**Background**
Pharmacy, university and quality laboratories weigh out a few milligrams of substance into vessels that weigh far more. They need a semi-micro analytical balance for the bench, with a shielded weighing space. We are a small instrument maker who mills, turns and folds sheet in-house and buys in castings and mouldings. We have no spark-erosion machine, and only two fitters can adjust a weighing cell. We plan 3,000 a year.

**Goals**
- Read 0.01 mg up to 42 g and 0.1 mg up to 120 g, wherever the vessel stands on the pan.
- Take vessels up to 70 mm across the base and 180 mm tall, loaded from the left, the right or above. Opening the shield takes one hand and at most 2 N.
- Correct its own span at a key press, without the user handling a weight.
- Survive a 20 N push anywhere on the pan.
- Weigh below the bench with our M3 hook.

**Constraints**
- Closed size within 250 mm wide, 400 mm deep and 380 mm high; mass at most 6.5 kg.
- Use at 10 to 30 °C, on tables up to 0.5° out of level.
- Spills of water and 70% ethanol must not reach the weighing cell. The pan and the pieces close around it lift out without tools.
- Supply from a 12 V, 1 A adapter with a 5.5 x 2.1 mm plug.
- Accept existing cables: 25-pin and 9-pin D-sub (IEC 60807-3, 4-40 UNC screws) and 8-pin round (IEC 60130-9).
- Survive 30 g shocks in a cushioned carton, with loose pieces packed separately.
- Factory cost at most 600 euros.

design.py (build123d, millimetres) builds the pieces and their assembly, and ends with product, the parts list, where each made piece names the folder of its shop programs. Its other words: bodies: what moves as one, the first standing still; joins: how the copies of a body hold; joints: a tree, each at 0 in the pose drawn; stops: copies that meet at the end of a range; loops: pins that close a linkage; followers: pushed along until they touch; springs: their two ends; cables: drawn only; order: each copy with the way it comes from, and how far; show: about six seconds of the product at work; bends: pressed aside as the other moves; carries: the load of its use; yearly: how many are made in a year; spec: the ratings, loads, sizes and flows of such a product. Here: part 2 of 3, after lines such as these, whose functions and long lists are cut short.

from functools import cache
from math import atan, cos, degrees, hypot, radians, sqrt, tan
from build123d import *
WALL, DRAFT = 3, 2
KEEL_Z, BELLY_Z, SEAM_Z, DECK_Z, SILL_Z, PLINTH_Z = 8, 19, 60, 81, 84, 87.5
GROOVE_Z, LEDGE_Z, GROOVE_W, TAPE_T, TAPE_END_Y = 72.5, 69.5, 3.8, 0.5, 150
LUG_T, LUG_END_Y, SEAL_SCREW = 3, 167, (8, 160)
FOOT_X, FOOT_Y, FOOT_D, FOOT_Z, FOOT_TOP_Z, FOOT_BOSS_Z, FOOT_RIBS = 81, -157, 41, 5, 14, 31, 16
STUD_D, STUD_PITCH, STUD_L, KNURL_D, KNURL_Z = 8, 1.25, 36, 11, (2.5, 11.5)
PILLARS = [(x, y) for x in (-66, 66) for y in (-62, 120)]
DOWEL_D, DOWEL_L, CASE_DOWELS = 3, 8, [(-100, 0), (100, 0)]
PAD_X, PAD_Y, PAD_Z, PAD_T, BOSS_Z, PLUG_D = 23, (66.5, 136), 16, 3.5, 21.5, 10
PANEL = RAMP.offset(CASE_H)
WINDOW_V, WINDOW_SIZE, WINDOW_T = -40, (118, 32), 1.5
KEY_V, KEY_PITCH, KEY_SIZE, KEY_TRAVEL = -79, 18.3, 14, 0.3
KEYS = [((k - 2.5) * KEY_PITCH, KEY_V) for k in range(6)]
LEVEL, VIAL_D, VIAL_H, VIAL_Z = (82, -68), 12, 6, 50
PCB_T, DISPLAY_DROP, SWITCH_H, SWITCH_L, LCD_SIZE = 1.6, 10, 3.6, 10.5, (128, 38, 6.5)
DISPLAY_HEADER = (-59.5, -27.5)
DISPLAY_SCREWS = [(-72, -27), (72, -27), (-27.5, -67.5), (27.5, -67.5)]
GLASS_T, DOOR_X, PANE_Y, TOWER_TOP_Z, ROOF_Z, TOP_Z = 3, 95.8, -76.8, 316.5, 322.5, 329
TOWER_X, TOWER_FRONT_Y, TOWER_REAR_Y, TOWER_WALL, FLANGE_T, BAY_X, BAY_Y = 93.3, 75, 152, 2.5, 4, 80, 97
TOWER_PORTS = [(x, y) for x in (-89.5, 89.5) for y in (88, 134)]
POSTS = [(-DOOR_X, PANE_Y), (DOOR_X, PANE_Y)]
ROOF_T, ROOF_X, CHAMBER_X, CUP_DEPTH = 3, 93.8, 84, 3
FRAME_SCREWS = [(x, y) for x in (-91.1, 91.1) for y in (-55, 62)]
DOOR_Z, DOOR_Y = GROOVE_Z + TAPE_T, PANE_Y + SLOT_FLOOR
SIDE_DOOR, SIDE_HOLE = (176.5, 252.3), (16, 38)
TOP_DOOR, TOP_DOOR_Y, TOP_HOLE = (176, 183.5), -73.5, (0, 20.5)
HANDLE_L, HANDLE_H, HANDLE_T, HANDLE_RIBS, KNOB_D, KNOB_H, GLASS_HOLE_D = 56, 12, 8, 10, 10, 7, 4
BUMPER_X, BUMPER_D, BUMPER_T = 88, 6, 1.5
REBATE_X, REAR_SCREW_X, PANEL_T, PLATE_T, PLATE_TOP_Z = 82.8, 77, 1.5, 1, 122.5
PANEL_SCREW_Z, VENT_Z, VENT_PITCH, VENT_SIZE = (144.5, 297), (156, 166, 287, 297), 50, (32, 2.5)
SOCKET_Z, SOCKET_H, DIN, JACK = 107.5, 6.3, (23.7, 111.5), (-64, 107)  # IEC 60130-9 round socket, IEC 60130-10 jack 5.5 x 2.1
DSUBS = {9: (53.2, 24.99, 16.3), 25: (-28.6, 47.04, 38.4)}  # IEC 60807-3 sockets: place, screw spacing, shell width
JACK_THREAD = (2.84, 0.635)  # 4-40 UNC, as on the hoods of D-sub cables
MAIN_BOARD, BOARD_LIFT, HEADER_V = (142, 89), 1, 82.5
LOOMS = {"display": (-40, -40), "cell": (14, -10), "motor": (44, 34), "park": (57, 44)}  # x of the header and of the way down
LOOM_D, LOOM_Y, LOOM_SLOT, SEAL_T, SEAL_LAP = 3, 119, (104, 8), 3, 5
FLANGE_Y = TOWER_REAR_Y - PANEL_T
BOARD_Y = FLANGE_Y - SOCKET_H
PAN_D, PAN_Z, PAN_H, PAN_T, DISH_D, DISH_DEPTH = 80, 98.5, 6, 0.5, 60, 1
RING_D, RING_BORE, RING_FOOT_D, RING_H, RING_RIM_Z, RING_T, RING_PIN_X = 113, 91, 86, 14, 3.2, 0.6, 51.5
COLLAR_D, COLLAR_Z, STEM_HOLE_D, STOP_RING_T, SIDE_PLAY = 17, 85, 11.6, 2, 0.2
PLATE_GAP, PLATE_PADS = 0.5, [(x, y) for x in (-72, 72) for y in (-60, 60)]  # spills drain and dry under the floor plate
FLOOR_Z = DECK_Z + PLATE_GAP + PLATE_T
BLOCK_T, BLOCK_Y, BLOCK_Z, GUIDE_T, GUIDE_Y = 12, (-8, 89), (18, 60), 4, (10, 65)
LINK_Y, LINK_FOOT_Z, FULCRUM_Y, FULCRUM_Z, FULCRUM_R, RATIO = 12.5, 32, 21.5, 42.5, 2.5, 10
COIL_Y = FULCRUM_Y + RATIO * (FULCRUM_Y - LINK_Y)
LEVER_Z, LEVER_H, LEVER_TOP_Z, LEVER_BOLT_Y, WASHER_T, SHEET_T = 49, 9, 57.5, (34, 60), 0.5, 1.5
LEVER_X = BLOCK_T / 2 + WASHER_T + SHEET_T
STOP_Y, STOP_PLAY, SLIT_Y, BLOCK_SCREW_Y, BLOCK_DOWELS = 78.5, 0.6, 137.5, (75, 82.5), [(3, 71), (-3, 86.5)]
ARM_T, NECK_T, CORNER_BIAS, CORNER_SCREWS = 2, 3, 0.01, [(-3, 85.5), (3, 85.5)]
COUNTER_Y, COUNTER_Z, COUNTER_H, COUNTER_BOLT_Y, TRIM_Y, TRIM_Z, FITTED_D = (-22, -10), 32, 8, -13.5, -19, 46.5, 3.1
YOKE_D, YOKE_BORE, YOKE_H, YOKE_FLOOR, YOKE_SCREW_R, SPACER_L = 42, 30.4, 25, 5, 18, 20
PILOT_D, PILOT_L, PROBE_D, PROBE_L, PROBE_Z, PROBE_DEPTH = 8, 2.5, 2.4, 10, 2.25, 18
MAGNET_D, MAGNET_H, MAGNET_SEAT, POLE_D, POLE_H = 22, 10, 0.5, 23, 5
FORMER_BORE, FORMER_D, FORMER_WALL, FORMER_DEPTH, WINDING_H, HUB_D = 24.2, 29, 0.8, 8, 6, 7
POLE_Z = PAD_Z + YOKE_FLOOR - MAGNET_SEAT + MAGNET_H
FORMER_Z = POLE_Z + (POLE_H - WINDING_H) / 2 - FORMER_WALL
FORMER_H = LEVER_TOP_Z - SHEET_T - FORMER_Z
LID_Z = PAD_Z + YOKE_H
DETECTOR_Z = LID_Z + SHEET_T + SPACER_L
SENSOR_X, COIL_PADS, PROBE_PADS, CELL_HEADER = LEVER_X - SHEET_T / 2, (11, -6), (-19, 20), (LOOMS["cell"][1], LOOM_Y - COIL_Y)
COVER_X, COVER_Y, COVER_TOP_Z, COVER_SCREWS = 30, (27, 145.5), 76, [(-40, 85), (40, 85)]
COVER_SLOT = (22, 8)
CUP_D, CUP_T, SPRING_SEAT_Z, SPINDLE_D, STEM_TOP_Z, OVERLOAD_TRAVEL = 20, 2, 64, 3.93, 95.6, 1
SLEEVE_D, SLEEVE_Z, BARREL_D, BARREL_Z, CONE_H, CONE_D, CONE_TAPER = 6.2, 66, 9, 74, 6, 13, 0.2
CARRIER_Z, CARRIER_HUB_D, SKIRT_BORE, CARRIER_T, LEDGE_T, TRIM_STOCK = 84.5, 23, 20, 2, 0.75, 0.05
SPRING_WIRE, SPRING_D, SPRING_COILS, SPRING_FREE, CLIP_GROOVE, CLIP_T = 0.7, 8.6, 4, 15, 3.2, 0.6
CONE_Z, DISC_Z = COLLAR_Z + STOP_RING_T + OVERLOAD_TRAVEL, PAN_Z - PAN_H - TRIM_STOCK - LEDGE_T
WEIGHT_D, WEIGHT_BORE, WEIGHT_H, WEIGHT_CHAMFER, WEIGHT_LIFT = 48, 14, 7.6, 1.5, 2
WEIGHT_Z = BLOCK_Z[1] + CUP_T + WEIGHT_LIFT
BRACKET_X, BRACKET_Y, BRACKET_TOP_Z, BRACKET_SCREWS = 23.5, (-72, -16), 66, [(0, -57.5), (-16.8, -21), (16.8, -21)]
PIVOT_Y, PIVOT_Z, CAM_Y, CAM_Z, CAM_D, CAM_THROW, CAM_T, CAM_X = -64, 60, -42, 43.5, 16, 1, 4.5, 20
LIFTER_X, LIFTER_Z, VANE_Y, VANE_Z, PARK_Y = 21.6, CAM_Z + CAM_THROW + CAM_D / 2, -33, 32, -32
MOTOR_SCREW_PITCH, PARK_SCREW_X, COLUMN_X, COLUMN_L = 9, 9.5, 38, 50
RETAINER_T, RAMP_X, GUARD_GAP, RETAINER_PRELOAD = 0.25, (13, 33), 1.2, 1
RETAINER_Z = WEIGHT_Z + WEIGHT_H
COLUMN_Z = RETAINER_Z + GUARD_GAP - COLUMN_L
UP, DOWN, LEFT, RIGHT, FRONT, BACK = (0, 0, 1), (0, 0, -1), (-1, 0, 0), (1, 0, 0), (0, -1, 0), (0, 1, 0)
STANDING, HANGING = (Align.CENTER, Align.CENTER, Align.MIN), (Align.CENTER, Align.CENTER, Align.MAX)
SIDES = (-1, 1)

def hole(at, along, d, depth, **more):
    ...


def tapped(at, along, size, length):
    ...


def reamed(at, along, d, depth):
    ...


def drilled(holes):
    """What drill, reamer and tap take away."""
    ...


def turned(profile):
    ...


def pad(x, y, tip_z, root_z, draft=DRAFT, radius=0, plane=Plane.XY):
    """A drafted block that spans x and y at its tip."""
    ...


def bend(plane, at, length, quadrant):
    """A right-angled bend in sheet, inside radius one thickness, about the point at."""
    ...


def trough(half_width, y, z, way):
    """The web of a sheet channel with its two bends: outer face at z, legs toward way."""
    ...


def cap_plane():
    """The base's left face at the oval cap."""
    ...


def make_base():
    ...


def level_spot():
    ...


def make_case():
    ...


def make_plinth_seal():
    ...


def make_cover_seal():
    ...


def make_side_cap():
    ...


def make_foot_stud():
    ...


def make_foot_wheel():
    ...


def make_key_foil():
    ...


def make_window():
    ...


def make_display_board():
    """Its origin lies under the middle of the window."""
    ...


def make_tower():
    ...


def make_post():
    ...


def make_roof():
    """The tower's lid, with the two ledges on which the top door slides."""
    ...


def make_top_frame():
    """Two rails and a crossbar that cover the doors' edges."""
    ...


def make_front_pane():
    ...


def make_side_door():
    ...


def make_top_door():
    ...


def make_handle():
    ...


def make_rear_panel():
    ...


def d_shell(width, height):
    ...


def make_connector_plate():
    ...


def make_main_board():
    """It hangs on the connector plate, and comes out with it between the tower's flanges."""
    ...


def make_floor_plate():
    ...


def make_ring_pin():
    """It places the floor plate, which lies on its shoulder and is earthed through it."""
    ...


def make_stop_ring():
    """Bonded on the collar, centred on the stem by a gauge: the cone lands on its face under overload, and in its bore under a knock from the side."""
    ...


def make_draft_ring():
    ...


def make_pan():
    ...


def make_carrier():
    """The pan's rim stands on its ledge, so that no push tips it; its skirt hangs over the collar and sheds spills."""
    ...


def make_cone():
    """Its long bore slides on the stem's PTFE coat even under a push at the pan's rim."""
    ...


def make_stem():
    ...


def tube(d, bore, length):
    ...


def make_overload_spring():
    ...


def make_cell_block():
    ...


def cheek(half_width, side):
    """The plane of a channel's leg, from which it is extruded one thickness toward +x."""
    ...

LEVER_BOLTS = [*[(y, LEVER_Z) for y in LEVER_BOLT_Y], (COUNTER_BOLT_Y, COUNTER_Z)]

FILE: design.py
LEVER_HOLES = [reamed((LEVER_X, STOP_Y, LEVER_Z), LEFT, 3 + 2 * STOP_PLAY, 2 * LEVER_X + 1), hole((0, COIL_Y, LEVER_TOP_Z), DOWN, FITTED_D, SHEET_T + 1),
               *[hole((LEVER_X, y, z), LEFT, FITTED_D, 2 * LEVER_X + 1) for y, z in LEVER_BOLTS]]


def make_lever():
    """Two cheeks: the coil hangs from the web between their tails, and their noses reach down past the hanger to the counterweight."""
    web, root = (COIL_Y - 13.5, COIL_Y + 13.5), LEVER_TOP_Z - 2 * SHEET_T
    low, high, knee = LEVER_Z - LEVER_H / 2, LEVER_Z + LEVER_H / 2, LEVER_BOLT_Y[0] - 5
    tip, foot = COUNTER_BOLT_Y - 4, COUNTER_Z - COUNTER_H / 2
    nose = [(knee - 2, high), (tip, foot + COUNTER_H), (tip, foot), (COUNTER_Y[1], foot), (knee, low)]
    with BuildPart() as lever:
        add(trough(LEVER_X, web, LEVER_TOP_Z, -1))
        for s, tail in ((-1, web[1] + 2), (1, SLIT_Y + 4)):
            with BuildSketch(cheek(LEVER_X, s)):
                Polygon(*nose, (tail, low), (tail, high), (web[1], high), (web[1], root), (web[0], root), (web[0], high), align=None)
                with Locations((SLIT_Y, LEVER_Z)):
                    SlotOverall(4, SHEET_T, mode=Mode.SUBTRACT)
            extrude(amount=SHEET_T)
        add(drilled(LEVER_HOLES), mode=Mode.SUBTRACT)
    return lever.part


COUNTER_W = 2 * (LEVER_X - SHEET_T)
COUNTER_HOLES = [hole((COUNTER_W / 2, COUNTER_BOLT_Y, 0), LEFT, FITTED_D, COUNTER_W + 1), tapped((0, TRIM_Y, COUNTER_H / 2), DOWN, 3, COUNTER_H + 1)]


def make_counterweight():
    """It balances the lever with about 38 g on the pan, and brings its centre of mass down to the fulcrum; the trim screw in it takes out the last tilt error."""
    with BuildPart() as weight:
        add(pad((-COUNTER_W / 2, COUNTER_W / 2), COUNTER_Y, -COUNTER_H / 2, COUNTER_H / 2, 0))
        add(drilled(COUNTER_HOLES), mode=Mode.SUBTRACT)
    return weight.part


YOKE_HOLES = [*[tapped((0, s * YOKE_SCREW_R, 0), UP, 3, 8) for s in SIDES], *[tapped((s * YOKE_SCREW_R, 0, YOKE_H), DOWN, 3, 8) for s in SIDES],
              hole((-YOKE_D / 2, 0, PROBE_Z), RIGHT, PROBE_D + 0.1, PROBE_DEPTH)]  # the last takes the thermistor under the magnet
MAGNET_FIT = MAGNET_D / 2 + 0.05
YOKE_PILOT = [(PILOT_D / 2 - 0.4, -PILOT_L), (PILOT_D / 2 - 0.015, 0.4 - PILOT_L), (PILOT_D / 2 - 0.015, 0), (YOKE_D / 2, 0)]
YOKE_INSIDE = [(YOKE_BORE / 2, YOKE_H), (YOKE_BORE / 2, YOKE_FLOOR), (MAGNET_FIT, YOKE_FLOOR), (MAGNET_FIT, YOKE_FLOOR - MAGNET_SEAT)]


def make_yoke():
    with BuildPart() as yoke:
        add(turned([(0, -PILOT_L), *YOKE_PILOT, (YOKE_D / 2, YOKE_H), *YOKE_INSIDE, (0, YOKE_FLOOR - MAGNET_SEAT)]))
        add(drilled(YOKE_HOLES), mode=Mode.SUBTRACT)
    return yoke.part


def make_pole_plate():
    """Its lip centres it on the magnet."""
    return turned([(0, 0), (MAGNET_FIT, 0), (MAGNET_FIT, -MAGNET_SEAT), (POLE_D / 2, -MAGNET_SEAT), (POLE_D / 2, POLE_H - 0.3), (POLE_D / 2 - 0.3, POLE_H), (0, POLE_H)])


def make_magnet_lid():
    """One of two halves, which slide in under the lever once the coil is seen to hang free."""
    with BuildPart() as lid:
        with BuildSketch():
            Circle(YOKE_D / 2 + 1)
            Circle(HUB_D / 2 + 2.5, mode=Mode.SUBTRACT)
            split(bisect_by=Plane.YZ.offset(0.1))
            with Locations((YOKE_SCREW_R, 0)):
                Circle(1.7, mode=Mode.SUBTRACT)
        extrude(amount=SHEET_T)
    return lid.part


FORMER_HOLE, SEAT_D = tapped((0, 0, FORMER_H), DOWN, 3, 6), FORMER_BORE + 2 * FORMER_WALL


def make_coil_former():
    top = FORMER_DEPTH + 1
    with BuildPart() as former:
        add(turned([(FORMER_BORE / 2, 0), (FORMER_D / 2, 0), (FORMER_D / 2, top), (HUB_D / 2, top), (HUB_D / 2, FORMER_H), (0, FORMER_H),
                    (0, FORMER_DEPTH), (FORMER_BORE / 2, FORMER_DEPTH)]))
        add(Pos(Z=FORMER_WALL) * tube(FORMER_D + 1, SEAT_D, WINDING_H), mode=Mode.SUBTRACT)
        add(drilled([FORMER_HOLE]), mode=Mode.SUBTRACT)
    return former.part


def make_detector_board():
    """Its origin lies over the coil."""
    with BuildPart() as board:
        with BuildSketch():
            with Locations((0, 11)):
                RectangleRounded(48, 40, 2)
            with GridLocations(2 * YOKE_SCREW_R, 0, 2, 1):
                Circle(1.6, mode=Mode.SUBTRACT)
        extrude(amount=PCB_T)
    return board.part


def make_cell_cover():
    """A hood with four walls; the front one is notched for block and lever."""
    length, root, tip = COVER_Y[1] - COVER_Y[0], BOSS_Z + 2 * SHEET_T, COVER_SCREWS[1][0] + 7
    top, eaves, flat, inside = (COVER_Y[0] + 2 * SHEET_T, COVER_Y[1] - 2 * SHEET_T), COVER_TOP_Z - 2 * SHEET_T, COVER_X - 2 * SHEET_T, COVER_X - SHEET_T - 0.5
    with BuildPart() as cover:
        add(trough(COVER_X, top, COVER_TOP_Z, -1))
        for s, end, edge in zip(SIDES, COVER_Y, top):
            add(pad((s * (COVER_X - SHEET_T), s * COVER_X), COVER_Y, root, eaves, 0))
            add(bend(Plane.XZ.offset(-COVER_Y[1]), (s * (COVER_X + SHEET_T), root), length, (-s, -1)))
            add(pad((s * (COVER_X + SHEET_T), s * tip), COVER_Y, BOSS_Z, BOSS_Z + SHEET_T, 0))
            add(bend(Plane.YZ.offset(-flat), (edge, eaves), 2 * flat, (s, 1)))
            with Locations((0, end - s * SHEET_T / 2, root)):
                Box(2 * inside, SHEET_T, eaves - root, align=STANDING)
        with Locations((0, COVER_Y[0], BLOCK_Z[1] + 1.5)):
            Box(2 * LEVER_X + 3, 4 * SHEET_T, BLOCK_Z[1], align=HANGING, mode=Mode.SUBTRACT)
        with Locations([(x, y, BOSS_Z) for x, y in COVER_SCREWS]):
            Cylinder(2.2, 4 * SHEET_T, mode=Mode.SUBTRACT)
        with BuildSketch(Plane.XY.offset(COVER_TOP_Z)):
            with Locations((CELL_HEADER[0], LOOM_Y)):
                SlotOverall(*COVER_SLOT)
        extrude(amount=-SHEET_T, mode=Mode.SUBTRACT)
    return cover.part


# ---------------------------------------------------------------- built-in weight

WEIGHT_BORE_LINE = [(WEIGHT_BORE / 2, WEIGHT_H), (WEIGHT_BORE / 2, WEIGHT_CHAMFER), (WEIGHT_BORE / 2 + WEIGHT_CHAMFER, 0)]


def make_weight():
    r = WEIGHT_D / 2
    return turned([(r - 0.4, 0), (r, 0.4), (r, WEIGHT_H), *WEIGHT_BORE_LINE])


# The pivot pin slips through the right leg and is pressed into the left one
BRACKET_HOLES = [hole((s * BRACKET_X, PIVOT_Y, PIVOT_Z), (-s, 0, 0), 2.8, SHEET_T + 2, ream=d) for s, d in zip(SIDES, (2.96, 3.02))]
BRACKET_HOLES += [hole((s * PARK_SCREW_X, PARK_Y, BOSS_Z + SHEET_T), DOWN, 4, SHEET_T + 2, ream=4.2) for s in SIDES]  # for M3 clinch nuts
BRACKET_HOLES += [reamed((BRACKET_X, CAM_Y, CAM_Z), LEFT, 4.05, SHEET_T + 2)]  # centres the boss of the N20 motor


def make_bracket():
    root = BOSS_Z + 2 * SHEET_T
    with BuildPart() as bracket:
        add(trough(BRACKET_X, BRACKET_Y, BOSS_Z, 1))
        for s in SIDES:
            with BuildSketch(cheek(BRACKET_X, s)):
                Polygon((BRACKET_Y[0], root), (BRACKET_Y[1], root), (BRACKET_Y[1], CAM_Z + 8), (PIVOT_Y + 8, BRACKET_TOP_Z), (BRACKET_Y[0], BRACKET_TOP_Z), align=None)
                with Locations((CAM_Y, CAM_Z)):
                    if s > 0:
                        with GridLocations(MOTOR_SCREW_PITCH, 0, 2, 1):
                            Circle(0.95, mode=Mode.SUBTRACT)
                    else:
                        SlotCenterToCenter(MOTOR_SCREW_PITCH, 7, mode=Mode.SUBTRACT)  # lets the screwdriver through
            extrude(amount=SHEET_T)
        with Locations([(x, y, BOSS_Z) for x, y in BRACKET_SCREWS]):
            Cylinder(1.8, 4 * SHEET_T, mode=Mode.SUBTRACT)
        add(pad((-13, 13), (COUNTER_Y[0] - 2, 0), BOSS_Z - 1, root, 0, 2), mode=Mode.SUBTRACT)  # clears the counterweight
        add(drilled(BRACKET_HOLES), mode=Mode.SUBTRACT)
    return bracket.part


LIFTER_HOLES = [reamed((s * LIFTER_X, PIVOT_Y, PIVOT_Z), (-s, 0, 0), 3.08, SHEET_T + 2) for s in SIDES]


def make_lifter():
    """Two arms whose horns centre the weight, a web that rides on the cam, and a vane for the light barrier."""
    web, root, top = (CAM_Y - 10, VANE_Y), LIFTER_Z + 2 * SHEET_T, WEIGHT_Z
    seat = round(sqrt((WEIGHT_D / 2) ** 2 - (LIFTER_X - SHEET_T) ** 2), 1) + 0.3
    cradle = [(seat + 4, top + 1.5), (seat + 1.5, top + 1.5), (seat, top)]
    with BuildPart() as lifter:
        add(trough(LIFTER_X, web, LIFTER_Z, 1))
        for s in SIDES:
            with BuildSketch(cheek(LIFTER_X, s)):
                Polygon((web[0], root), (web[1], root), (web[1], root + 1), (seat + 4, top - 5), *cradle, *[(-y, z) for y, z in reversed(cradle)],
                        (-seat - 7, top), (PIVOT_Y - 4, top), (PIVOT_Y - 4, root + 0.5), (web[0], root + 0.5), align=None)
            extrude(amount=SHEET_T)
        add(bend(Plane.YZ.offset(-4), (VANE_Y, LIFTER_Z - SHEET_T), 8, (1, 1)))
        add(pad((-4, 4), (VANE_Y + SHEET_T, VANE_Y + 2 * SHEET_T), VANE_Z, LIFTER_Z - SHEET_T, 0))
        add(drilled(LIFTER_HOLES), mode=Mode.SUBTRACT)
    return lifter.part


def d_shaft(d, length):
    with BuildPart() as shaft:
        with BuildSketch():
            Circle(d / 2)
            split(bisect_by=Plane.XZ.offset(0.5 - d / 2))
        extrude(amount=length)
    return shaft.part


def make_cam():
    recess = (CAM_T - 2) / 2
    with BuildPart() as cam:
        with Locations((0, CAM_THROW)):
            Cylinder(CAM_D / 2, CAM_T, align=STANDING)
        with BuildSketch(Plane.XY, Plane.XY.offset(CAM_T - recess)):
            with Locations((0, CAM_THROW)):
                Circle(CAM_D / 2 - 1.8)
            Circle(3.3, mode=Mode.SUBTRACT)
        extrude(amount=recess, mode=Mode.SUBTRACT)
        add(d_shaft(2.94, CAM_T), mode=Mode.SUBTRACT)
    return cam.part


def bridge(thickness):
    """The outline of retainer and guard, from column to column."""
    with BuildPart() as piece:
        with BuildSketch():
            SlotCenterToCenter(2 * COLUMN_X, 10)
            Circle(WEIGHT_BORE / 2 + 5)
            Circle(WEIGHT_BORE / 2, mode=Mode.SUBTRACT)
            with GridLocations(2 * COLUMN_X, 0, 2, 1):
                Circle(1.9, mode=Mode.SUBTRACT)
        extrude(amount=thickness)
    return piece.part


RETAINER_FREE = degrees(atan(RETAINER_PRELOAD / (RAMP_X[1] - RAMP_X[0])))


def make_retainer():
    """A soft leaf that dips onto the parked weight. Free, it dips further: it presses with about 3 N, and takes up the lifter's tolerances."""
    half = [(RAMP_X[0], RETAINER_T / 2), (RAMP_X[1], RETAINER_T / 2 + GUARD_GAP), (COLUMN_X + 6, RETAINER_T / 2 + GUARD_GAP)]
    with BuildPart() as leaf:
        with BuildSketch(Plane.XZ):
            with BuildLine():
                FilletPolyline(*[(-x, z) for x, z in reversed(half)], *half, radius=2 + RETAINER_T / 2)
            trace(line_width=RETAINER_T)
        extrude(amount=WEIGHT_BORE, both=True)
        add(Pos(Z=-1) * bridge(GUARD_GAP + 2), mode=Mode.INTERSECT)
    return leaf.part


def make_guard():
    """It stops weight and retainer in a fall."""
    return bridge(SHEET_T)


# ---------------------------------------------------------------- bought parts

def screw(d, length, head_d, head_h, socket=False, point=0.15):
    crown = 0.9 if socket else 0.57
    with BuildPart() as piece:
        add(turned([(0, -length), (d / 2 * (0.2 if point > 0.5 else 0.77), -length), (d / 2, point * d - length), (d / 2, 0), (head_d / 2, 0),
                    (head_d / 2, head_h * (0.9 if socket else 0.45)), (crown * head_d / 2, head_h), (0, head_h)]))
        with BuildSketch(Plane.XY.offset(head_h)):
            if socket:
                RegularPolygon(0.43 * d, 6)
            else:
                Rectangle(d, d / 4)
                Rectangle(d / 4, d)
        extrude(amount=-0.55 * head_h, mode=Mode.SUBTRACT)
    return piece.part


def hexagon(across, height, bore_depth=0, stud=0, d=3):
    with BuildPart() as piece:
        with BuildSketch():
            RegularPolygon(across / 2, 6, major_radius=False)
        extrude(amount=height)
        if stud:
            Cylinder(d / 2, stud, align=HANGING)
        with Locations((0, 0, height)):
            Cylinder(d / 2, bore_depth, align=HANGING, mode=Mode.SUBTRACT)
    return piece.part


def rod(d, length):
    return turned([(0, 0), (d / 2, 0), (d / 2, length), (0, length)])


def knob():
    with BuildPart() as piece:
        Cylinder(KNOB_D / 2, KNOB_H, align=STANDING)
        fillet(piece.edges().sort_by(Axis.Z)[-1], 1)
        Cylinder(1.5, 10, align=HANGING)
    return piece.part


def e_clip():
    with BuildPart() as clip:
        add(tube(7, CLIP_GROOVE, CLIP_T))
        add(pad((0, 4), (-1.35, 1.35), -1, 1, 0), mode=Mode.SUBTRACT)
    return clip.part


def d_sub(pins):
    _, spacing, width = DSUBS[pins]
    with BuildPart() as socket:
        with BuildSketch():
            RectangleRounded(spacing + 6, 12.5, 1)
        extrude(amount=-SOCKET_H)
        add(d_shell(width, 7.9))
        extrude(amount=6)
        with BuildSketch(Plane.XY.offset(6)):
            with Locations([((k - (pins - 1) / 2) * 1.385, 1.42 * (-1) ** k) for k in range(pins)]):
                Circle(0.6)
        extrude(amount=-4, mode=Mode.SUBTRACT)
        with GridLocations(spacing, 0, 2, 1):
            Cylinder(JACK_THREAD[0] / 2, SOCKET_H, align=HANGING, mode=Mode.SUBTRACT)
    return socket.part


def din_socket():
    with BuildPart() as socket:
        with Locations((0, 0, -SOCKET_H)):
            Cylinder(8, SOCKET_H + PLATE_T, align=STANDING)
        with BuildSketch(Plane.XY.offset(PLATE_T)):
            Circle(6.9)
            Circle(5.8, mode=Mode.SUBTRACT)
            with PolarLocations(3.5, 7, 135, 270, endpoint=True), Locations((0, 0)):
                Circle(0.75)
            Circle(0.75)
        extrude(amount=-6, mode=Mode.SUBTRACT)
    return socket.part


def supply_jack():
    with BuildPart() as jack:
        add(pad((-4.5, 4.5), (-5.5, 5.5), 3.7, -SOCKET_H, 0))
        add(Pos(Z=-5.3) * tube(6.3, 2, 10), mode=Mode.SUBTRACT)
    return jack.part


def key_switch():
    with BuildPart() as switch:
        Box(6, 6, SWITCH_H, align=STANDING)
        add(Pos(Z=SWITCH_H - 1 - KEY_TRAVEL) * rod(3.6, 2), mode=Mode.SUBTRACT)
    return switch.part


def light_barrier(size, gap, floor, ears=0):
    """A fork with its slot across y."""
    with BuildPart() as fork:
        Box(*size, align=STANDING)
        add(pad((-20, 20), (-gap / 2, gap / 2), floor, size[2] + 1, 0), mode=Mode.SUBTRACT)
        if ears:
            with BuildSketch():
                SlotCenterToCenter(2 * ears, 6)
                with GridLocations(2 * ears, 0, 2, 1):
                    Circle(1.6, mode=Mode.SUBTRACT)
            extrude(amount=floor)
    return fork.part


def gear_motor():
    with BuildPart() as motor:
        Box(12, 10, 9, align=HANGING)
        with BuildSketch(Plane.XY.offset(-9)):
            Circle(6)
            Rectangle(12, 10, mode=Mode.INTERSECT)
        extrude(amount=-15)
        Cylinder(2, 0.7, align=STANDING)
        add(Pos(Z=-5) * rod(3.05, 6), mode=Mode.SUBTRACT)
        with GridLocations(MOTOR_SCREW_PITCH, 0, 2, 1):
            Cylinder(0.8, 3.5, align=HANGING, mode=Mode.SUBTRACT)
    return motor.part


def facing(at, way, x_dir=None):
    return Location(Plane(at, x_dir=x_dir, z_dir=way))


def rear(x, z, out=0):
    return facing((x, FLANGE_Y + out, z), BACK, LEFT)


HANDLE_Y, HANDLE_Z, TOP_HANDLE_Y = DOOR_Y + SIDE_HOLE[0], DOOR_Z + SIDE_HOLE[1], TOP_DOOR_Y + TOP_HOLE[1]
GUARD_Z, TERMINAL_Y = COLUMN_Z + COLUMN_L + RETAINER_T, COIL_Y + COIL_PADS[1]

if __name__ == "__main__":
    m3 = {length: screw(3, length, 5.6, 2.4) for length in (6, 10, 12, 25)}
    m4, bolt, m1_6, tapping = screw(4, 12, 7, 4, True), screw(3, 20, 5.5, 3, True), screw(1.6, 3, 3.2, 1.3), screw(2.2, 8, 4.2, 1.8, point=0.8)
    post, door, handle, thumb, stud, wheel = make_post(), make_side_door(), make_handle(), knob(), make_foot_stud(), make_foot_wheel()
    switch, plunger, washer = key_switch(), rod(3.5, SWITCH_L - SWITCH_H + 1), tube(7, 3.2, WASHER_T)
    nut, jack_screw, spacer, column = hexagon(5.5, 2.4, 2.4), hexagon(4.8, 4.8, 4, 6, JACK_THREAD[0]), hexagon(5.5, SPACER_L, 7, 6), hexagon(5.5, COLUMN_L, 7, 6)
    tape = pad((-1.7, 1.7), (DOOR_Y + 4.5, TAPE_END_Y), 0, TAPE_T, 0)
    bumper = turned([(0, -BUMPER_T), (BUMPER_D / 2 - 0.5, -BUMPER_T), (BUMPER_D / 2, 0), (0, 0)])
    dowel, lid, corner_screw, terminal = rod(DOWEL_D, DOWEL_L), make_magnet_lid(), screw(3, 10, 5.5, 3, True), Box(4, 4, 1, align=STANDING)
    ring_pin, clinch_nut = make_ring_pin(), turned([(1.5, -0.9), (2.1, -0.9), (2.1, 0), (3.15, 0), (3.15, 1.5), (1.5, 1.5)])
    plug = turned([(0, -1.5), (7, -1.5), (7, 0), (PLUG_D / 2, 0), (PLUG_D / 2, WALL), (5.6, WALL), (4.5, WALL + 2), (0, WALL + 2)])
    board, motor = PANEL.offset(-DISPLAY_DROP), facing((BRACKET_X, CAM_Y, CAM_Z), LEFT, FRONT)
    assembly = Compound(children=[
        Location() * make_base(),  # Base-1
        Location() * make_case(),  # Case-1
        *[facing((x, y, SEAM_Z - WALL), DOWN) * m4 for x, y in PILLARS],  # Case screw
        *[Pos(x, y, SEAM_Z - DOWEL_L / 2) * dowel for x, y in CASE_DOWELS],  # Case dowel
        Pos(0, LOOM_Y, PLINTH_Z) * make_plinth_seal(),  # Plinth seal-1
        *[Pos(s * FOOT_X, FOOT_Y) * stud for s in SIDES],  # Foot stud
        *[Pos(s * FOOT_X, FOOT_Y) * wheel for s in SIDES],  # Foot wheel
        Location(cap_plane()) * make_side_cap(),  # Side cap-1
        Pos(Z=KEEL_Z) * plug,  # Floor plug-1
        Pos(*SEAL_SCREW, SEAM_Z + LUG_T) * m3[6],  # Seal screw-1
        Location(PANEL) * make_key_foil(),  # Key foil-1
        PANEL * Pos(0, WINDOW_V, -WINDOW_T) * make_window(),  # Window-1
        Pos(level_spot().X, level_spot().Y, VIAL_Z) * rod(VIAL_D, VIAL_H),  # Level vial-1
        board * Pos(0, WINDOW_V, -PCB_T) * make_display_board(),  # Display board-1
        board * Pos(0, WINDOW_V) * Box(*LCD_SIZE, align=STANDING),  # Display-1
        *[board * Pos(*key) * switch for key in KEYS],  # Key switch
        *[board * Pos(*key, SWITCH_H - 1) * plunger for key in KEYS],  # Key plunger
        *[board * facing((x, v, -PCB_T), DOWN) * m3[6] for x, v in DISPLAY_SCREWS],  # Display screw
        Pos(Z=PLINTH_Z) * make_tower(),  # Tower-1
        *[facing((x, y, LEDGE_Z), DOWN) * m3[25] for x, y in TOWER_PORTS],  # Tower screw
        *[facing((s * BUMPER_X, TOWER_FRONT_Y, HANDLE_Z), BACK) * bumper for s in SIDES],  # Bumper
        *[Pos(x, y, GROOVE_Z) * Rot(Z=-90 * (x < 0)) * post for x, y in POSTS],  # Post
        *[facing((x, y, LEDGE_Z), DOWN) * m3[12] for x, y in POSTS],  # Post screw
        facing((0, PANE_Y + GLASS_T / 2, DECK_Z), FRONT, RIGHT) * make_front_pane(),  # Front pane-1
        Location() * make_roof(),  # Roof-1
        *[Pos(x, y, ROOF_Z) * m3[12] for x, y in POSTS],  # Roof screw
        *[Pos(x, y, ROOF_Z - CUP_DEPTH + 0.4) * m3[12] for x, y in TOWER_PORTS],  # Roof screw
        Location() * make_top_frame(),  # Top frame-1
        *[facing((x, y, ROOF_Z - ROOF_T), DOWN) * tapping for x, y in FRAME_SCREWS],  # Frame screw
        *[Pos(s * DOOR_X, 0, GROOVE_Z) * tape for s in SIDES],  # Glide tape
        *[facing((s * DOOR_X - GLASS_T / 2, DOOR_Y, DOOR_Z), RIGHT, BACK) * door for s in SIDES],  # Side door
        Pos(0, TOP_DOOR_Y, ROOF_Z) * make_top_door(),  # Top door-1
        *[facing((s * (DOOR_X + GLASS_T / 2), HANDLE_Y, HANDLE_Z), (s, 0, 0), UP) * handle for s in SIDES],  # Handle
        Pos(0, TOP_HANDLE_Y, ROOF_Z + GLASS_T) * handle,  # Handle-3
        *[facing((s * (DOOR_X - GLASS_T / 2), HANDLE_Y, HANDLE_Z), (-s, 0, 0)) * thumb for s in SIDES],  # Knob
        facing((0, TOP_HANDLE_Y, ROOF_Z), DOWN) * thumb,  # Knob-3
        rear(0, 0) * make_rear_panel(),  # Rear panel-1
        rear(0, 0) * make_connector_plate(),  # Connector plate-1
        *[rear(s * REAR_SCREW_X, z, PANEL_T) * m3[6] for s in SIDES for z in PANEL_SCREW_Z],  # Panel screw
        *[rear(s * REAR_SCREW_X, SOCKET_Z, PLATE_T) * m3[6] for s in SIDES],  # Plate screw
        facing((0, BOARD_Y, PLINTH_Z), FRONT, RIGHT) * make_main_board(),  # Main board-1
        rear(DSUBS[25][0], SOCKET_Z) * d_sub(25),  # Serial socket-1
        rear(DSUBS[9][0], SOCKET_Z) * d_sub(9),  # Keypad socket-1
        rear(*DIN) * din_socket(),  # Data socket-1
        rear(*JACK) * supply_jack(),  # Supply jack-1
        *[rear(x + s * spacing / 2, SOCKET_Z, PLATE_T) * jack_screw for x, spacing, _ in DSUBS.values() for s in SIDES],  # Jack screw
        Pos(Z=DECK_Z + PLATE_GAP) * make_floor_plate(),  # Floor plate-1
        *[Pos(s * RING_PIN_X, 0, DECK_Z) * ring_pin for s in SIDES],  # Ring pin
        Pos(Z=COLLAR_Z) * make_stop_ring(),  # Stop ring-1
        Pos(Z=FLOOR_Z) * make_draft_ring(),  # Draft ring-1
        Pos(Z=PAN_Z) * make_pan(),  # Pan-1
        Pos(Z=CARRIER_Z) * make_carrier(),  # Carrier-1
        Pos(Z=CONE_Z) * make_cone(),  # Cone-1
        Pos(Z=CONE_Z + CONE_H) * e_clip(),  # Cone clip-1
        Pos(Z=SPRING_SEAT_Z) * make_overload_spring(),  # Overload spring-1
        Pos(Z=BLOCK_Z[1]) * make_stem(),  # Stem-1
        Location() * make_cell_block(),  # Cell block-1
        *[facing((0, y, PAD_Z - PAD_T), DOWN) * m4 for y in BLOCK_SCREW_Y],  # Block screw
        *[Pos(x, y, PAD_Z - PAD_T) * dowel for x, y in BLOCK_DOWELS],  # Block dowel
        *[Pos(x, y, BLOCK_Z[1]) * corner_screw for x, y in CORNER_SCREWS],  # Corner screw
        Location() * make_lever(),  # Lever-1
        *[facing((s * BLOCK_T / 2, y, LEVER_Z), (s, 0, 0)) * washer for s in SIDES for y in LEVER_BOLT_Y],  # Lever washer
        *[facing((LEVER_X, y, z), RIGHT) * bolt for y, z in LEVER_BOLTS],  # Lever bolt
        *[facing((-LEVER_X, y, z), LEFT) * nut for y, z in LEVER_BOLTS],  # Lever nut
        Pos(Z=COUNTER_Z) * make_counterweight(),  # Counterweight-1
        Pos(0, TRIM_Y, TRIM_Z) * screw(3, 25, 5.5, 3, True),  # Trim screw-1
        Pos(0, TRIM_Y, COUNTER_Z + COUNTER_H / 2) * nut,  # Trim nut-1
        *[facing((s * LEVER_X, TERMINAL_Y, LEVER_Z), (s, 0, 0)) * terminal for s in SIDES],  # Lead terminal
        facing((-10, STOP_Y, LEVER_Z), RIGHT) * tube(3, 1.8, 20),  # Stop pin-1
        Pos(0, COIL_Y, PAD_Z) * make_yoke(),  # Yoke-1
        *[facing((0, COIL_Y + s * YOKE_SCREW_R, PAD_Z - PAD_T), DOWN) * m3[10] for s in SIDES],  # Yoke screw
        Pos(0, COIL_Y, POLE_Z - MAGNET_H) * rod(MAGNET_D, MAGNET_H),  # Magnet-1
        facing((PROBE_DEPTH - YOKE_D / 2, COIL_Y, PAD_Z + PROBE_Z), LEFT) * rod(PROBE_D, PROBE_L),  # Thermistor-1
        Pos(0, COIL_Y, POLE_Z) * make_pole_plate(),  # Pole plate-1
        Pos(0, COIL_Y, FORMER_Z) * make_coil_former(),  # Coil former-1
        Pos(0, COIL_Y, FORMER_Z + FORMER_WALL) * tube(FORMER_D - 0.2, SEAT_D, WINDING_H),  # Coil winding-1
        Pos(0, COIL_Y, LEVER_TOP_Z) * m3[6],  # Coil screw-1
        *[Pos(0, COIL_Y, LID_Z) * Rot(Z=turn) * lid for turn in (180, 0)],  # Magnet lid
        *[Pos(s * YOKE_SCREW_R, COIL_Y, LID_Z + SHEET_T) * spacer for s in SIDES],  # Spacer
        Pos(0, COIL_Y, DETECTOR_Z) * make_detector_board(),  # Detector board-1
        facing((SENSOR_X, SLIT_Y, DETECTOR_Z), DOWN, BACK) * light_barrier((5, 13, 17), 4, 5),  # Position sensor-1

        *[Pos(s * YOKE_SCREW_R, COIL_Y, DETECTOR_Z + PCB_T) * m3[6] for s in SIDES],  # Detector screw
        Location() * make_cell_cover(),  # Cell cover-1
        Pos(CELL_HEADER[0], LOOM_Y, COVER_TOP_Z) * make_cover_seal(),  # Cover seal-1
        *[Pos(x, y, BOSS_Z + SHEET_T) * m3[6] for x, y in COVER_SCREWS],  # Cover screw
        Pos(Z=WEIGHT_Z) * make_weight(),  # Weight-1
        Location() * make_bracket(),  # Bracket-1
        *[Pos(x, y, BOSS_Z + SHEET_T) * m3[6] for x, y in BRACKET_SCREWS],  # Bracket screw
        Location() * make_lifter(),  # Lifter-1
        facing((-25, PIVOT_Y, PIVOT_Z), RIGHT) * rod(3, 50),  # Pivot pin-1
        motor * gear_motor(),  # Gear motor-1
        motor * Pos(Z=-5) * d_shaft(3, 15),  # Motor shaft-1
        *[motor * Pos(s * MOTOR_SCREW_PITCH / 2, 0, SHEET_T) * m1_6 for s in SIDES],  # Motor screw
        motor * Pos(Z=BRACKET_X - CAM_X) * make_cam(),  # Cam-1
        motor * Pos(Z=BRACKET_X - CAM_X + CAM_T) * tube(9.7, 3, 1.3),  # Cam ring-1
        *[facing((s * PARK_SCREW_X, PARK_Y, BOSS_Z), DOWN) * clinch_nut for s in SIDES],  # Sensor nut
        Pos(0, PARK_Y, BOSS_Z + SHEET_T) * light_barrier((8, 13, 10), 6, 2.5, PARK_SCREW_X),  # Park sensor-1
        *[Pos(s * PARK_SCREW_X, PARK_Y, BOSS_Z + SHEET_T + 2.5) * m3[6] for s in SIDES],  # Sensor screw
        *[Pos(s * COLUMN_X, 0, COLUMN_Z) * column for s in SIDES],  # Column
        Pos(Z=RETAINER_Z) * make_retainer(),  # Retainer-1
        Pos(Z=GUARD_Z) * make_guard(),  # Guard-1
        *[Pos(s * COLUMN_X, 0, GUARD_Z + SHEET_T) * m3[6] for s in SIDES],  # Retainer screw
    ])


def copies(name, count):
    return [f"{name}-{k + 1}" for k in range(count)]


def made(name, material, finish, **more):
    return {name: dict(folder=name.lower().replace(" ", "_"), material=material, finish=finish, **more)}


def bought(what, *names, **more):
    return {name: dict(bought=what, **more) for name in names}


def thread(male, start, end, d=3, pitch=0.5):
    return {"male": male, "d": d, "pitch": pitch, "from": start, "to": end}


def standoff(length):
    return [thread(True, (0, 0, 0), (0, 0, -6)), thread(False, (0, 0, length), (0, 0, length - 7))]


def put(names, way=None, travel=30, **more):
    return {"put": [names] if isinstance(names, str) else names, **({"from": list(way), "travel": travel} if way else {}), **more}


def group(name, steps, way, travel):
    return [{"group": name, "steps": steps}, put("@" + name, way, travel)]


def cable(d, finish, *points):
    """Through (body, place, direction)."""
    return {"d": d, "finish": finish, "through": [[body, tuple(at), tuple(way)] for body, at, way in points]}


def loom(name, *points):
    """From a header at the main board's top edge down through the plinth's seal, and on."""
    (header, x), z = LOOMS[name], PLINTH_Z + HEADER_V
    start = [((header, BOARD_Y - PCB_T - 2.5, z + 7), UP), ((x, LOOM_Y, z), DOWN), ((x, LOOM_Y, PLINTH_Z + 2 * SEAL_T), DOWN), ((x, LOOM_Y, DECK_Z), DOWN)]
    return cable(LOOM_D, "grey plastic", *[("frame", *point) for point in (*start, *points)])


def act(name, joint, end, grip, at, by, curve):
    return {"act": name, "joint": joint, "from": 0, "to": end, "grip": grip, "at": tuple(at), "hold": "Base-1", "by": by, "curve": curve, "source": "worked"}


WHITE, GREY, NORMAL, BRASS = "#f1f0ec paint", "#5d6266 plastic", PANEL.z_dir, dict(material="brass", finish="brass")
SIDE_TRAVEL, TOP_TRAVEL = TOWER_FRONT_Y - BUMPER_T - HANDLE_Y - KNOB_D / 2, BAY_Y - TOP_HANDLE_Y - KNOB_D / 2  # until the knobs meet bumpers and roof
FOOT_UP, FOOT_OUT = (360 * way / STUD_PITCH for way in (BELLY_Z - FOOT_TOP_Z, STUD_L + 1 - BELLY_Z))
DOOR_OPEN = {"top door": TOP_TRAVEL}
KEY_NAMES = ["power key", "adjust key", "tare key", "unit key", "print key", "range key"]
LEVER_SWING = degrees(STOP_PLAY / hypot(STOP_Y - FULCRUM_Y, LEVER_Z - FULCRUM_Z))
HANGER_SWING = LEVER_SWING * (FULCRUM_Y - LINK_Y) / (GUIDE_Y[1] - LINK_Y)

product = {
    "name": "Semi-micro analytical balance, 120 g",
    "yearly": 3000,
    "pieces": {
        **made("Base", "aluminium A380", WHITE), **made("Case", "aluminium A380", WHITE),
        **made("Tower", "aluminium 6063-T6", WHITE), **made("Post", "aluminium 6063-T6", "#e2e5e6 paint"),
        **made("Roof", "ABS", "#f1f0ec plastic"), **made("Top frame", "ABS", "#f1f0ec plastic"),
        **made("Front pane", "soda-lime glass", "clear"), **made("Side door", "soda-lime glass", "clear"), **made("Top door", "soda-lime glass", "clear"),
        **made("Handle", "ABS", GREY), **made("Foot wheel", "ABS", GREY),
        **made("Foot stud", "brass C360", "nickel", threads=[thread(True, (0, 0, STUD_L), (0, 0, FOOT_TOP_Z), STUD_D, STUD_PITCH)]),
        **made("Key foil", "PC", "#4b4b4d plastic", flexible=True), **made("Window", "PC", "clear"), **made("Side cap", "PC", "#b4b6b8 plastic"),
        **made("Rear panel", "aluminium 5052-H32", WHITE), **made("Connector plate", "stainless steel 304", "stainless steel"),
        **made("Floor plate", "stainless steel 304", "stainless steel"), **made("Draft ring", "stainless steel 304", "chrome"),
        **made("Pan", "stainless steel 304", "stainless steel"), **made("Carrier", "aluminium 6061-T6", "nickel"), **made("Cone", "brass C360", "brass"),
        **made("Stem", "stainless steel 303", "stainless steel"), **made("Stop ring", "stainless steel 303", "stainless steel"),
        **made("Ring pin", "stainless steel 303", "stainless steel"), **made("Counterweight", "brass C360", "brass"),
        **made("Plinth seal", "foam", "black rubber"), **made("Cover seal", "foam", "black rubber"), **made("Guard", "stainless steel 304", "stainless steel"),
        **made("Overload spring", "stainless steel 304", "stainless steel"), **made("Cell block", "aluminium 7075-T6", "aluminium"),
        **made("Lever", "aluminium 5052-H32", "aluminium"), **made("Coil former", "aluminium 6061-T6", "aluminium"),
        **made("Yoke", "free-cutting steel 11SMnPb30", "nickel"), **made("Pole plate", "free-cutting steel 11SMnPb30", "nickel"),
        **made("Magnet lid", "steel DC01", "zinc steel"), **made("Cell cover", "aluminium 5052-H32", "aluminium"),
        **made("Weight", "stainless steel 316", "stainless steel"), **made("Bracket", "steel DC01", "zinc steel"),
        **made("Lifter", "stainless steel 304", "stainless steel"), **made("Cam", "acetal (POM)", "white plastic"),
        **made("Retainer", "stainless spring steel 301", "stainless steel", flexible=True),
        **made("Main board", "FR4", "green plastic"), **made("Display board", "FR4", "green plastic"), **made("Detector board", "FR4", "green plastic"),
        **bought("ISO4762 M4x12", "Case screw", "Block screw"), **bought("ISO4762 M3x10", "Corner screw"),
        # Nothing magnetic rides on the lever
        **bought("ISO4762 M3x20", "Lever bolt", **BRASS), **bought("ISO4762 M3x25", "Trim screw", **BRASS), **bought("ISO7045 M3x6", "Coil screw", **BRASS),
        **bought("ISO4032 M3", "Lever nut", "Trim nut", **BRASS), **bought("ISO7089 M3", "Lever washer", **BRASS),
        **bought("ISO7045 M3x6", "Seal screw", "Display screw", "Panel screw", "Plate screw", "Detector screw", "Cover screw",
                 "Bracket screw", "Sensor screw", "Retainer screw"),
        **bought("ISO7045 M3x10", "Yoke screw"), **bought("ISO7045 M3x12", "Post screw", "Roof screw"), **bought("ISO7045 M3x25", "Tower screw"),
        **bought("ISO7045 M1.6x3", "Motor screw"), **bought("TAPPING 2.2x8", "Frame screw"),
        **bought("DIN6799 3.2", "Cone clip", material="stainless spring steel 301", finish="stainless steel"), **bought("FOOT 6x1.5", "Bumper", finish="white plastic"),
        **bought("ISO2338 3x50", "Pivot pin"), **bought("ISO2338 3x8", "Block dowel", "Case dowel"), **bought("CLINCH M3", "Sensor nut"),
        **bought("slotted spring pin ISO 8752, 3 x 20", "Stop pin", material="stainless spring steel 301", finish="stainless steel", grams=0.7),
        **bought("push-on retaining clip for a 3 mm shaft", "Cam ring", material="spring steel", finish="blackened steel", grams=0.1),
        **bought("samarium-cobalt disc magnet 22 x 10", "Magnet", material="steel", finish="nickel", grams=32),
        **bought("enamelled copper wire 0.1 mm, 600 turns, 115 ohm", "Coil winding", material="copper", finish="copper", grams=4),
        **bought("NTC thermistor 10k in a sleeve 2.4 x 10, with leads", "Thermistor", material="glass", finish="black plastic", grams=0.1),
        **bought("insulated solder terminal 4 x 4, self-adhesive", "Lead terminal", material="FR4", finish="copper", grams=0.04),
        **bought("hex spacer M3 x 20, male-female", "Spacer", material="brass", finish="brass", grams=4, threads=standoff(SPACER_L)),
        **bought("hex spacer M3 x 50, male-female", "Column", material="brass", finish="brass", grams=11, threads=standoff(COLUMN_L)),
        **bought("D-sub jack screw 4-40 UNC", "Jack screw", material="brass", finish="nickel", grams=1, threads=[thread(True, (0, 0, 0), (0, 0, -6), *JACK_THREAD)]),
        **bought("nylon thumb screw M3 x 10", "Knob", material="PA6", finish="#9a9da3 plastic", grams=0.7, threads=[thread(True, (0, 0, 0), (0, 0, -10))]),
        **bought("self-adhesive glide tape 3.4 x 0.5", "Glide tape", material="PET", finish="white plastic", grams=0.4),
        **bought("rubber blanking plug 10 mm", "Floor plug", material="rubber", finish="black rubber", grams=0.8),
        **bought("circular level vial 12 x 6", "Level vial", material="acrylic", finish="#c4c3b2 plastic", grams=1),
        **bought("segment LCD module, 14 mm digits, backlit, I2C, 5 V 0.15 W", "Display", material="glass", finish="#a3b8a0 plastic", grams=45),
        **bought("tactile switch 6 x 6 x 10.5, 1.6 N, 12 V 50 mA", "Key switch", "Key plunger", material="PA6", finish="black plastic", grams=0.2),
        **bought("gear motor N20 with spark suppressor, 298:1, 12 V 0.4 W, 20 rpm", "Gear motor", material="steel", finish="zinc steel", grams=10,
                 threads=[thread(False, (s * MOTOR_SCREW_PITCH / 2, 0, 0), (s * MOTOR_SCREW_PITCH / 2, 0, -3.5), 1.6, 0.35) for s in SIDES]),
        **bought("gear motor N20 with spark suppressor, 298:1, 12 V 0.4 W, 20 rpm", "Motor shaft", material="steel", finish="steel", grams=0.7),
        **bought("slotted position sensor, infrared LED and split photodiode, 5 V 0.05 W", "Position sensor", material="PC", finish="black plastic", grams=1),
        **bought("slotted photo-interrupter, 6 mm gap, 5 V 0.05 W", "Park sensor", material="PC", finish="black plastic", grams=1),
        **{name: dict(bought=f"D-sub socket, {pins} pins, upright", material="steel", finish="nickel", grams=4 + pins / 3,
                      threads=[thread(False, (s * DSUBS[pins][1] / 2, 0, 0), (s * DSUBS[pins][1] / 2, 0, -SOCKET_H), *JACK_THREAD) for s in SIDES])
           for name, pins in (("Serial socket", 25), ("Keypad socket", 9))},
        **bought("DIN socket, 8 pins, upright", "Data socket", material="PA6", finish="black plastic", grams=4),
        **bought("DC jack 5.5 x 2.1, upright, 12 V 2 A", "Supply jack", material="PA6", finish="black plastic", grams=2),
    },
    "bodies": {
        "frame": ["Base-1"],
        "left door": ["Side door-1", "Handle-1", "Knob-1"], "right door": ["Side door-2", "Handle-2", "Knob-2"], "top door": ["Top door-1", "Handle-3", "Knob-3"],
        "left foot": ["Foot stud-1", "Foot wheel-1"], "right foot": ["Foot stud-2", "Foot wheel-2"],
        **{name: [copy] for name, copy in zip(KEY_NAMES, copies("Key plunger", 6))},
        "hanger": ["Stem-1", "Cone clip-1", "Overload spring-1"], "cone": ["Cone-1"], "carrier": ["Carrier-1"], "pan": ["Pan-1"], "ring": ["Draft ring-1"],
        "lever": ["Lever-1", "Coil former-1", "Coil winding-1", "Coil screw-1", *copies("Lever washer", 4), *copies("Lever bolt", 3), *copies("Lever nut", 3),
                  "Counterweight-1", "Trim screw-1", "Trim nut-1", *copies("Lead terminal", 2)],
        "cam": ["Cam-1", "Cam ring-1", "Motor shaft-1"], "lifter": ["Lifter-1"], "weight": ["Weight-1"],
    },
    "joins": [
        *[[f"Foot wheel-{k}", f"Foot stud-{k}", "overmould"] for k in (1, 2)],
        *[[copy, "Case-1", "glue"] for copy in ("Key foil-1", "Window-1", "Level vial-1", *copies("Glide tape", 2), "Stop ring-1", "Plinth seal-1")],
        *[[copy, "Case-1", "press"] for copy in copies("Ring pin", 2)], *[[copy, "Base-1", "press"] for copy in copies("Block dowel", 2) + copies("Case dowel", 2)],
        *[[copy, "Tower-1", "glue"] for copy in copies("Bumper", 2)], *[[copy, "Lever-1", "glue"] for copy in copies("Lead terminal", 2)],
        ["Cover seal-1", "Cell cover-1", "glue"], ["Thermistor-1", "Yoke-1", "glue"],
        ["Side cap-1", "Base-1", "glue"], ["Floor plug-1", "Base-1", "snap"], *[["Floor plate-1", copy, "rests"] for copy in ("Case-1", *copies("Ring pin", 2))],
        *[[copy, "Display board-1", "solder"] for copy in ("Display-1", *copies("Key switch", 6))],
        *[[copy, "Main board-1", "solder"] for copy in ("Serial socket-1", "Keypad socket-1", "Data socket-1", "Supply jack-1")],
        ["Position sensor-1", "Detector board-1", "solder"], ["Magnet-1", "Yoke-1", "glue"], ["Pole plate-1", "Magnet-1", "glue"],
        ["Coil winding-1", "Coil former-1", "linked"], ["Stop pin-1", "Cell block-1", "press"], ["Pivot pin-1", "Bracket-1", "press"],
        ["Cam-1", "Motor shaft-1", "press"], ["Cam ring-1", "Motor shaft-1", "clamp"], *[[copy, "Bracket-1", "press"] for copy in copies("Sensor nut", 2)],
        ["Cone clip-1", "Stem-1", "snap"], ["Stem-1", "Cell block-1", "glue"],
    ],
    "joints": [
        *[dict(name=name, type="slide", on="frame", moves=name, at=(s * DOOR_X, 0, DOOR_Z), axis=BACK, range=[0, SIDE_TRAVEL]) for name, s in (("left door", -1), ("right door", 1))],
        dict(name="top door", type="slide", on="frame", moves="top door", at=(0, 0, ROOF_Z), axis=BACK, range=[0, TOP_TRAVEL]),
        *[dict(name=name, type="screw", on="frame", moves=name, at=(s * FOOT_X, FOOT_Y, BELLY_Z), axis=UP, pitch=STUD_PITCH, range=[-FOOT_OUT, FOOT_UP], comes_out=True, lifted=True)
          for name, s in (("left foot", -1), ("right foot", 1))],
        *[dict(name=name, type="slide", on="frame", moves=name, at=PANEL.from_local_coords(key), axis=-NORMAL, range=[0, KEY_TRAVEL]) for name, key in zip(KEY_NAMES, KEYS)],
        dict(name="lever", type="hinge", on="frame", moves="lever", at=(0, FULCRUM_Y, FULCRUM_Z), axis=RIGHT, range=[-LEVER_SWING, LEVER_SWING], flexes="Cell block-1", holds_by="load"),
        dict(name="hanger", type="hinge", on="frame", moves="hanger", at=(0, GUIDE_Y[1], FULCRUM_Z), axis=RIGHT, range=[-HANGER_SWING, HANGER_SWING], flexes="Cell block-1", holds_by="load"),
        dict(name="overload", type="slide", on="hanger", moves="cone", at=(0, 0, CONE_Z), axis=DOWN, range=[0, OVERLOAD_TRAVEL]),
        dict(name="carrier", type="slide", on="cone", moves="carrier", at=(0, 0, CARRIER_Z), axis=UP, range=[0, 30], loose=True, after=DOOR_OPEN),
        dict(name="pan", type="slide", on="carrier", moves="pan", at=(0, 0, PAN_Z), axis=UP, range=[0, 20], loose=True, after=DOOR_OPEN),
        dict(name="ring", type="slide", on="frame", moves="ring", at=(0, 0, FLOOR_Z), axis=UP, range=[0, 25], loose=True, after=DOOR_OPEN),
        dict(name="cam", type="hinge", on="frame", moves="cam", at=(0, CAM_Y, CAM_Z), axis=RIGHT, holds_by=["Motor shaft-1", "Gear motor-1"]),  # no brake: it parks at dead centre, and the gears' friction holds it
        dict(name="lifter", type="hinge", on="frame", moves="lifter", at=(0, PIVOT_Y, PIVOT_Z), axis=RIGHT, range=[-5.5, 0]),
        dict(name="weight", type="slide", on="frame", moves="weight", at=(0, 0, WEIGHT_Z), axis=UP, range=[-WEIGHT_LIFT, 0]),  # it only lies in the lifter's cradle, and tilts 2 degrees with it
    ],
    "stops": [
        *[dict(joint=name, at=at, between=pair) for k, name in ((1, "left door"), (2, "right door"))
          for at, pair in ((0, [f"Side door-{k}", f"Post-{k}"]), (SIDE_TRAVEL, [f"Knob-{k}", f"Bumper-{k}"]))],
        dict(joint="top door", at=0, between=["Top door-1", "Top frame-1"]), dict(joint="top door", at=TOP_TRAVEL, between=["Knob-3", "Roof-1"]),
        *[dict(joint=name, at=FOOT_UP, between=[f"Foot wheel-{k}", "Base-1"]) for k, name in ((1, "left foot"), (2, "right foot"))],
        dict(joint="overload", at=0, between=["Cone-1", "Cone clip-1"]), dict(joint="overload", at=OVERLOAD_TRAVEL, between=["Cone-1", "Stop ring-1"]),
        dict(joint="weight", at=-WEIGHT_LIFT, between=["Weight-1", "Stem-1"]),
    ],
    "loops": [dict(between=["hanger", "lever"], at=(0, LINK_Y, FULCRUM_Z), axis=RIGHT, type="slot", along=BACK)],
    "followers": [dict(joint="lifter", between=["Lifter-1", "Cam-1"], toward=-1), dict(joint="weight", between=["Weight-1", "Lifter-1"], toward=-1)],
    "bends": [["Retainer-1", "Weight-1"]],
    "springs": [{"copy": "Overload spring-1", "from": ["hanger", (0, 0, SPRING_SEAT_Z)], "to": ["cone", (0, 0, BARREL_Z)]}],
    "cables": [
        loom("display", ((-48, 100, 50), FRONT), ((-52, 0, 32), FRONT), ((-50, -85, 30), FRONT), ((-82, -130, 40), FRONT),
             (PANEL.from_local_coords((DISPLAY_HEADER[0] - 7, WINDOW_V + DISPLAY_HEADER[1], 2.5 - DISPLAY_DROP)), RIGHT)),
        loom("cell", ((CELL_HEADER[0], LOOM_Y, DETECTOR_Z + PCB_T + 6), DOWN)),
        loom("motor", ((44, 100, 50), FRONT), ((54, 0, 40), FRONT), ((BRACKET_X + 24, CAM_Y, CAM_Z), LEFT)),
        loom("park", ((48, 100, 44), FRONT), ((52, 0, 30), FRONT), ((40, -66, 28), FRONT), ((0, -70, 28), BACK), ((0, PARK_Y - 6.5, 28), BACK)),
        cable(1, "black plastic", ("frame", (PROBE_DEPTH - PROBE_L - YOKE_D / 2, COIL_Y, PAD_Z + PROBE_Z), LEFT), ("frame", (-YOKE_D / 2 - 0.5, COIL_Y, PAD_Z + PROBE_Z), LEFT),
              ("frame", (-25, COIL_Y + 4, 26), UP), ("frame", (PROBE_PADS[0], COIL_Y + PROBE_PADS[1], DETECTOR_Z), UP)),
        # The winding's ends are cemented along hub and cheek to two terminals; slack gold ribbons go on from there, and put no force on the lever
        *[cable(0.1, "copper", ("lever", (s * (HUB_D / 2 + 0.2), COIL_Y, FORMER_Z + FORMER_DEPTH + 1), UP), ("lever", (s * (HUB_D / 2 + 0.2), COIL_Y, LID_Z + 1.5), UP),
                ("lever", (s * LEVER_X, COIL_Y - 2, LID_Z + 3), (s, 0, 0)), ("lever", (s * (LEVER_X + 0.5), TERMINAL_Y, LEVER_Z - 2), UP)) for s in SIDES],
        *[cable(0.03, "brass", ("lever", (s * (LEVER_X + 1), TERMINAL_Y, LEVER_Z), (s, 0, 0)), ("frame", (s * (COIL_PADS[0] + 2), TERMINAL_Y - 8, LEVER_Z + 4), UP),
                ("frame", (s * COIL_PADS[0], TERMINAL_Y, DETECTOR_Z), UP)) for s in SIDES],
    ],
    "order": [
        put("Base-1"), put(copies("Block dowel", 2) + copies("Case dowel", 2), UP, 60), put("Floor plug-1", DOWN, 10), put("Side cap-1", cap_plane().z_dir, 10),
        *group("magnet", [put("Yoke-1"), put("Magnet-1", UP), put("Pole plate-1", UP), put("Thermistor-1", LEFT, 20)], UP, 60), put(copies("Yoke screw", 2), DOWN),
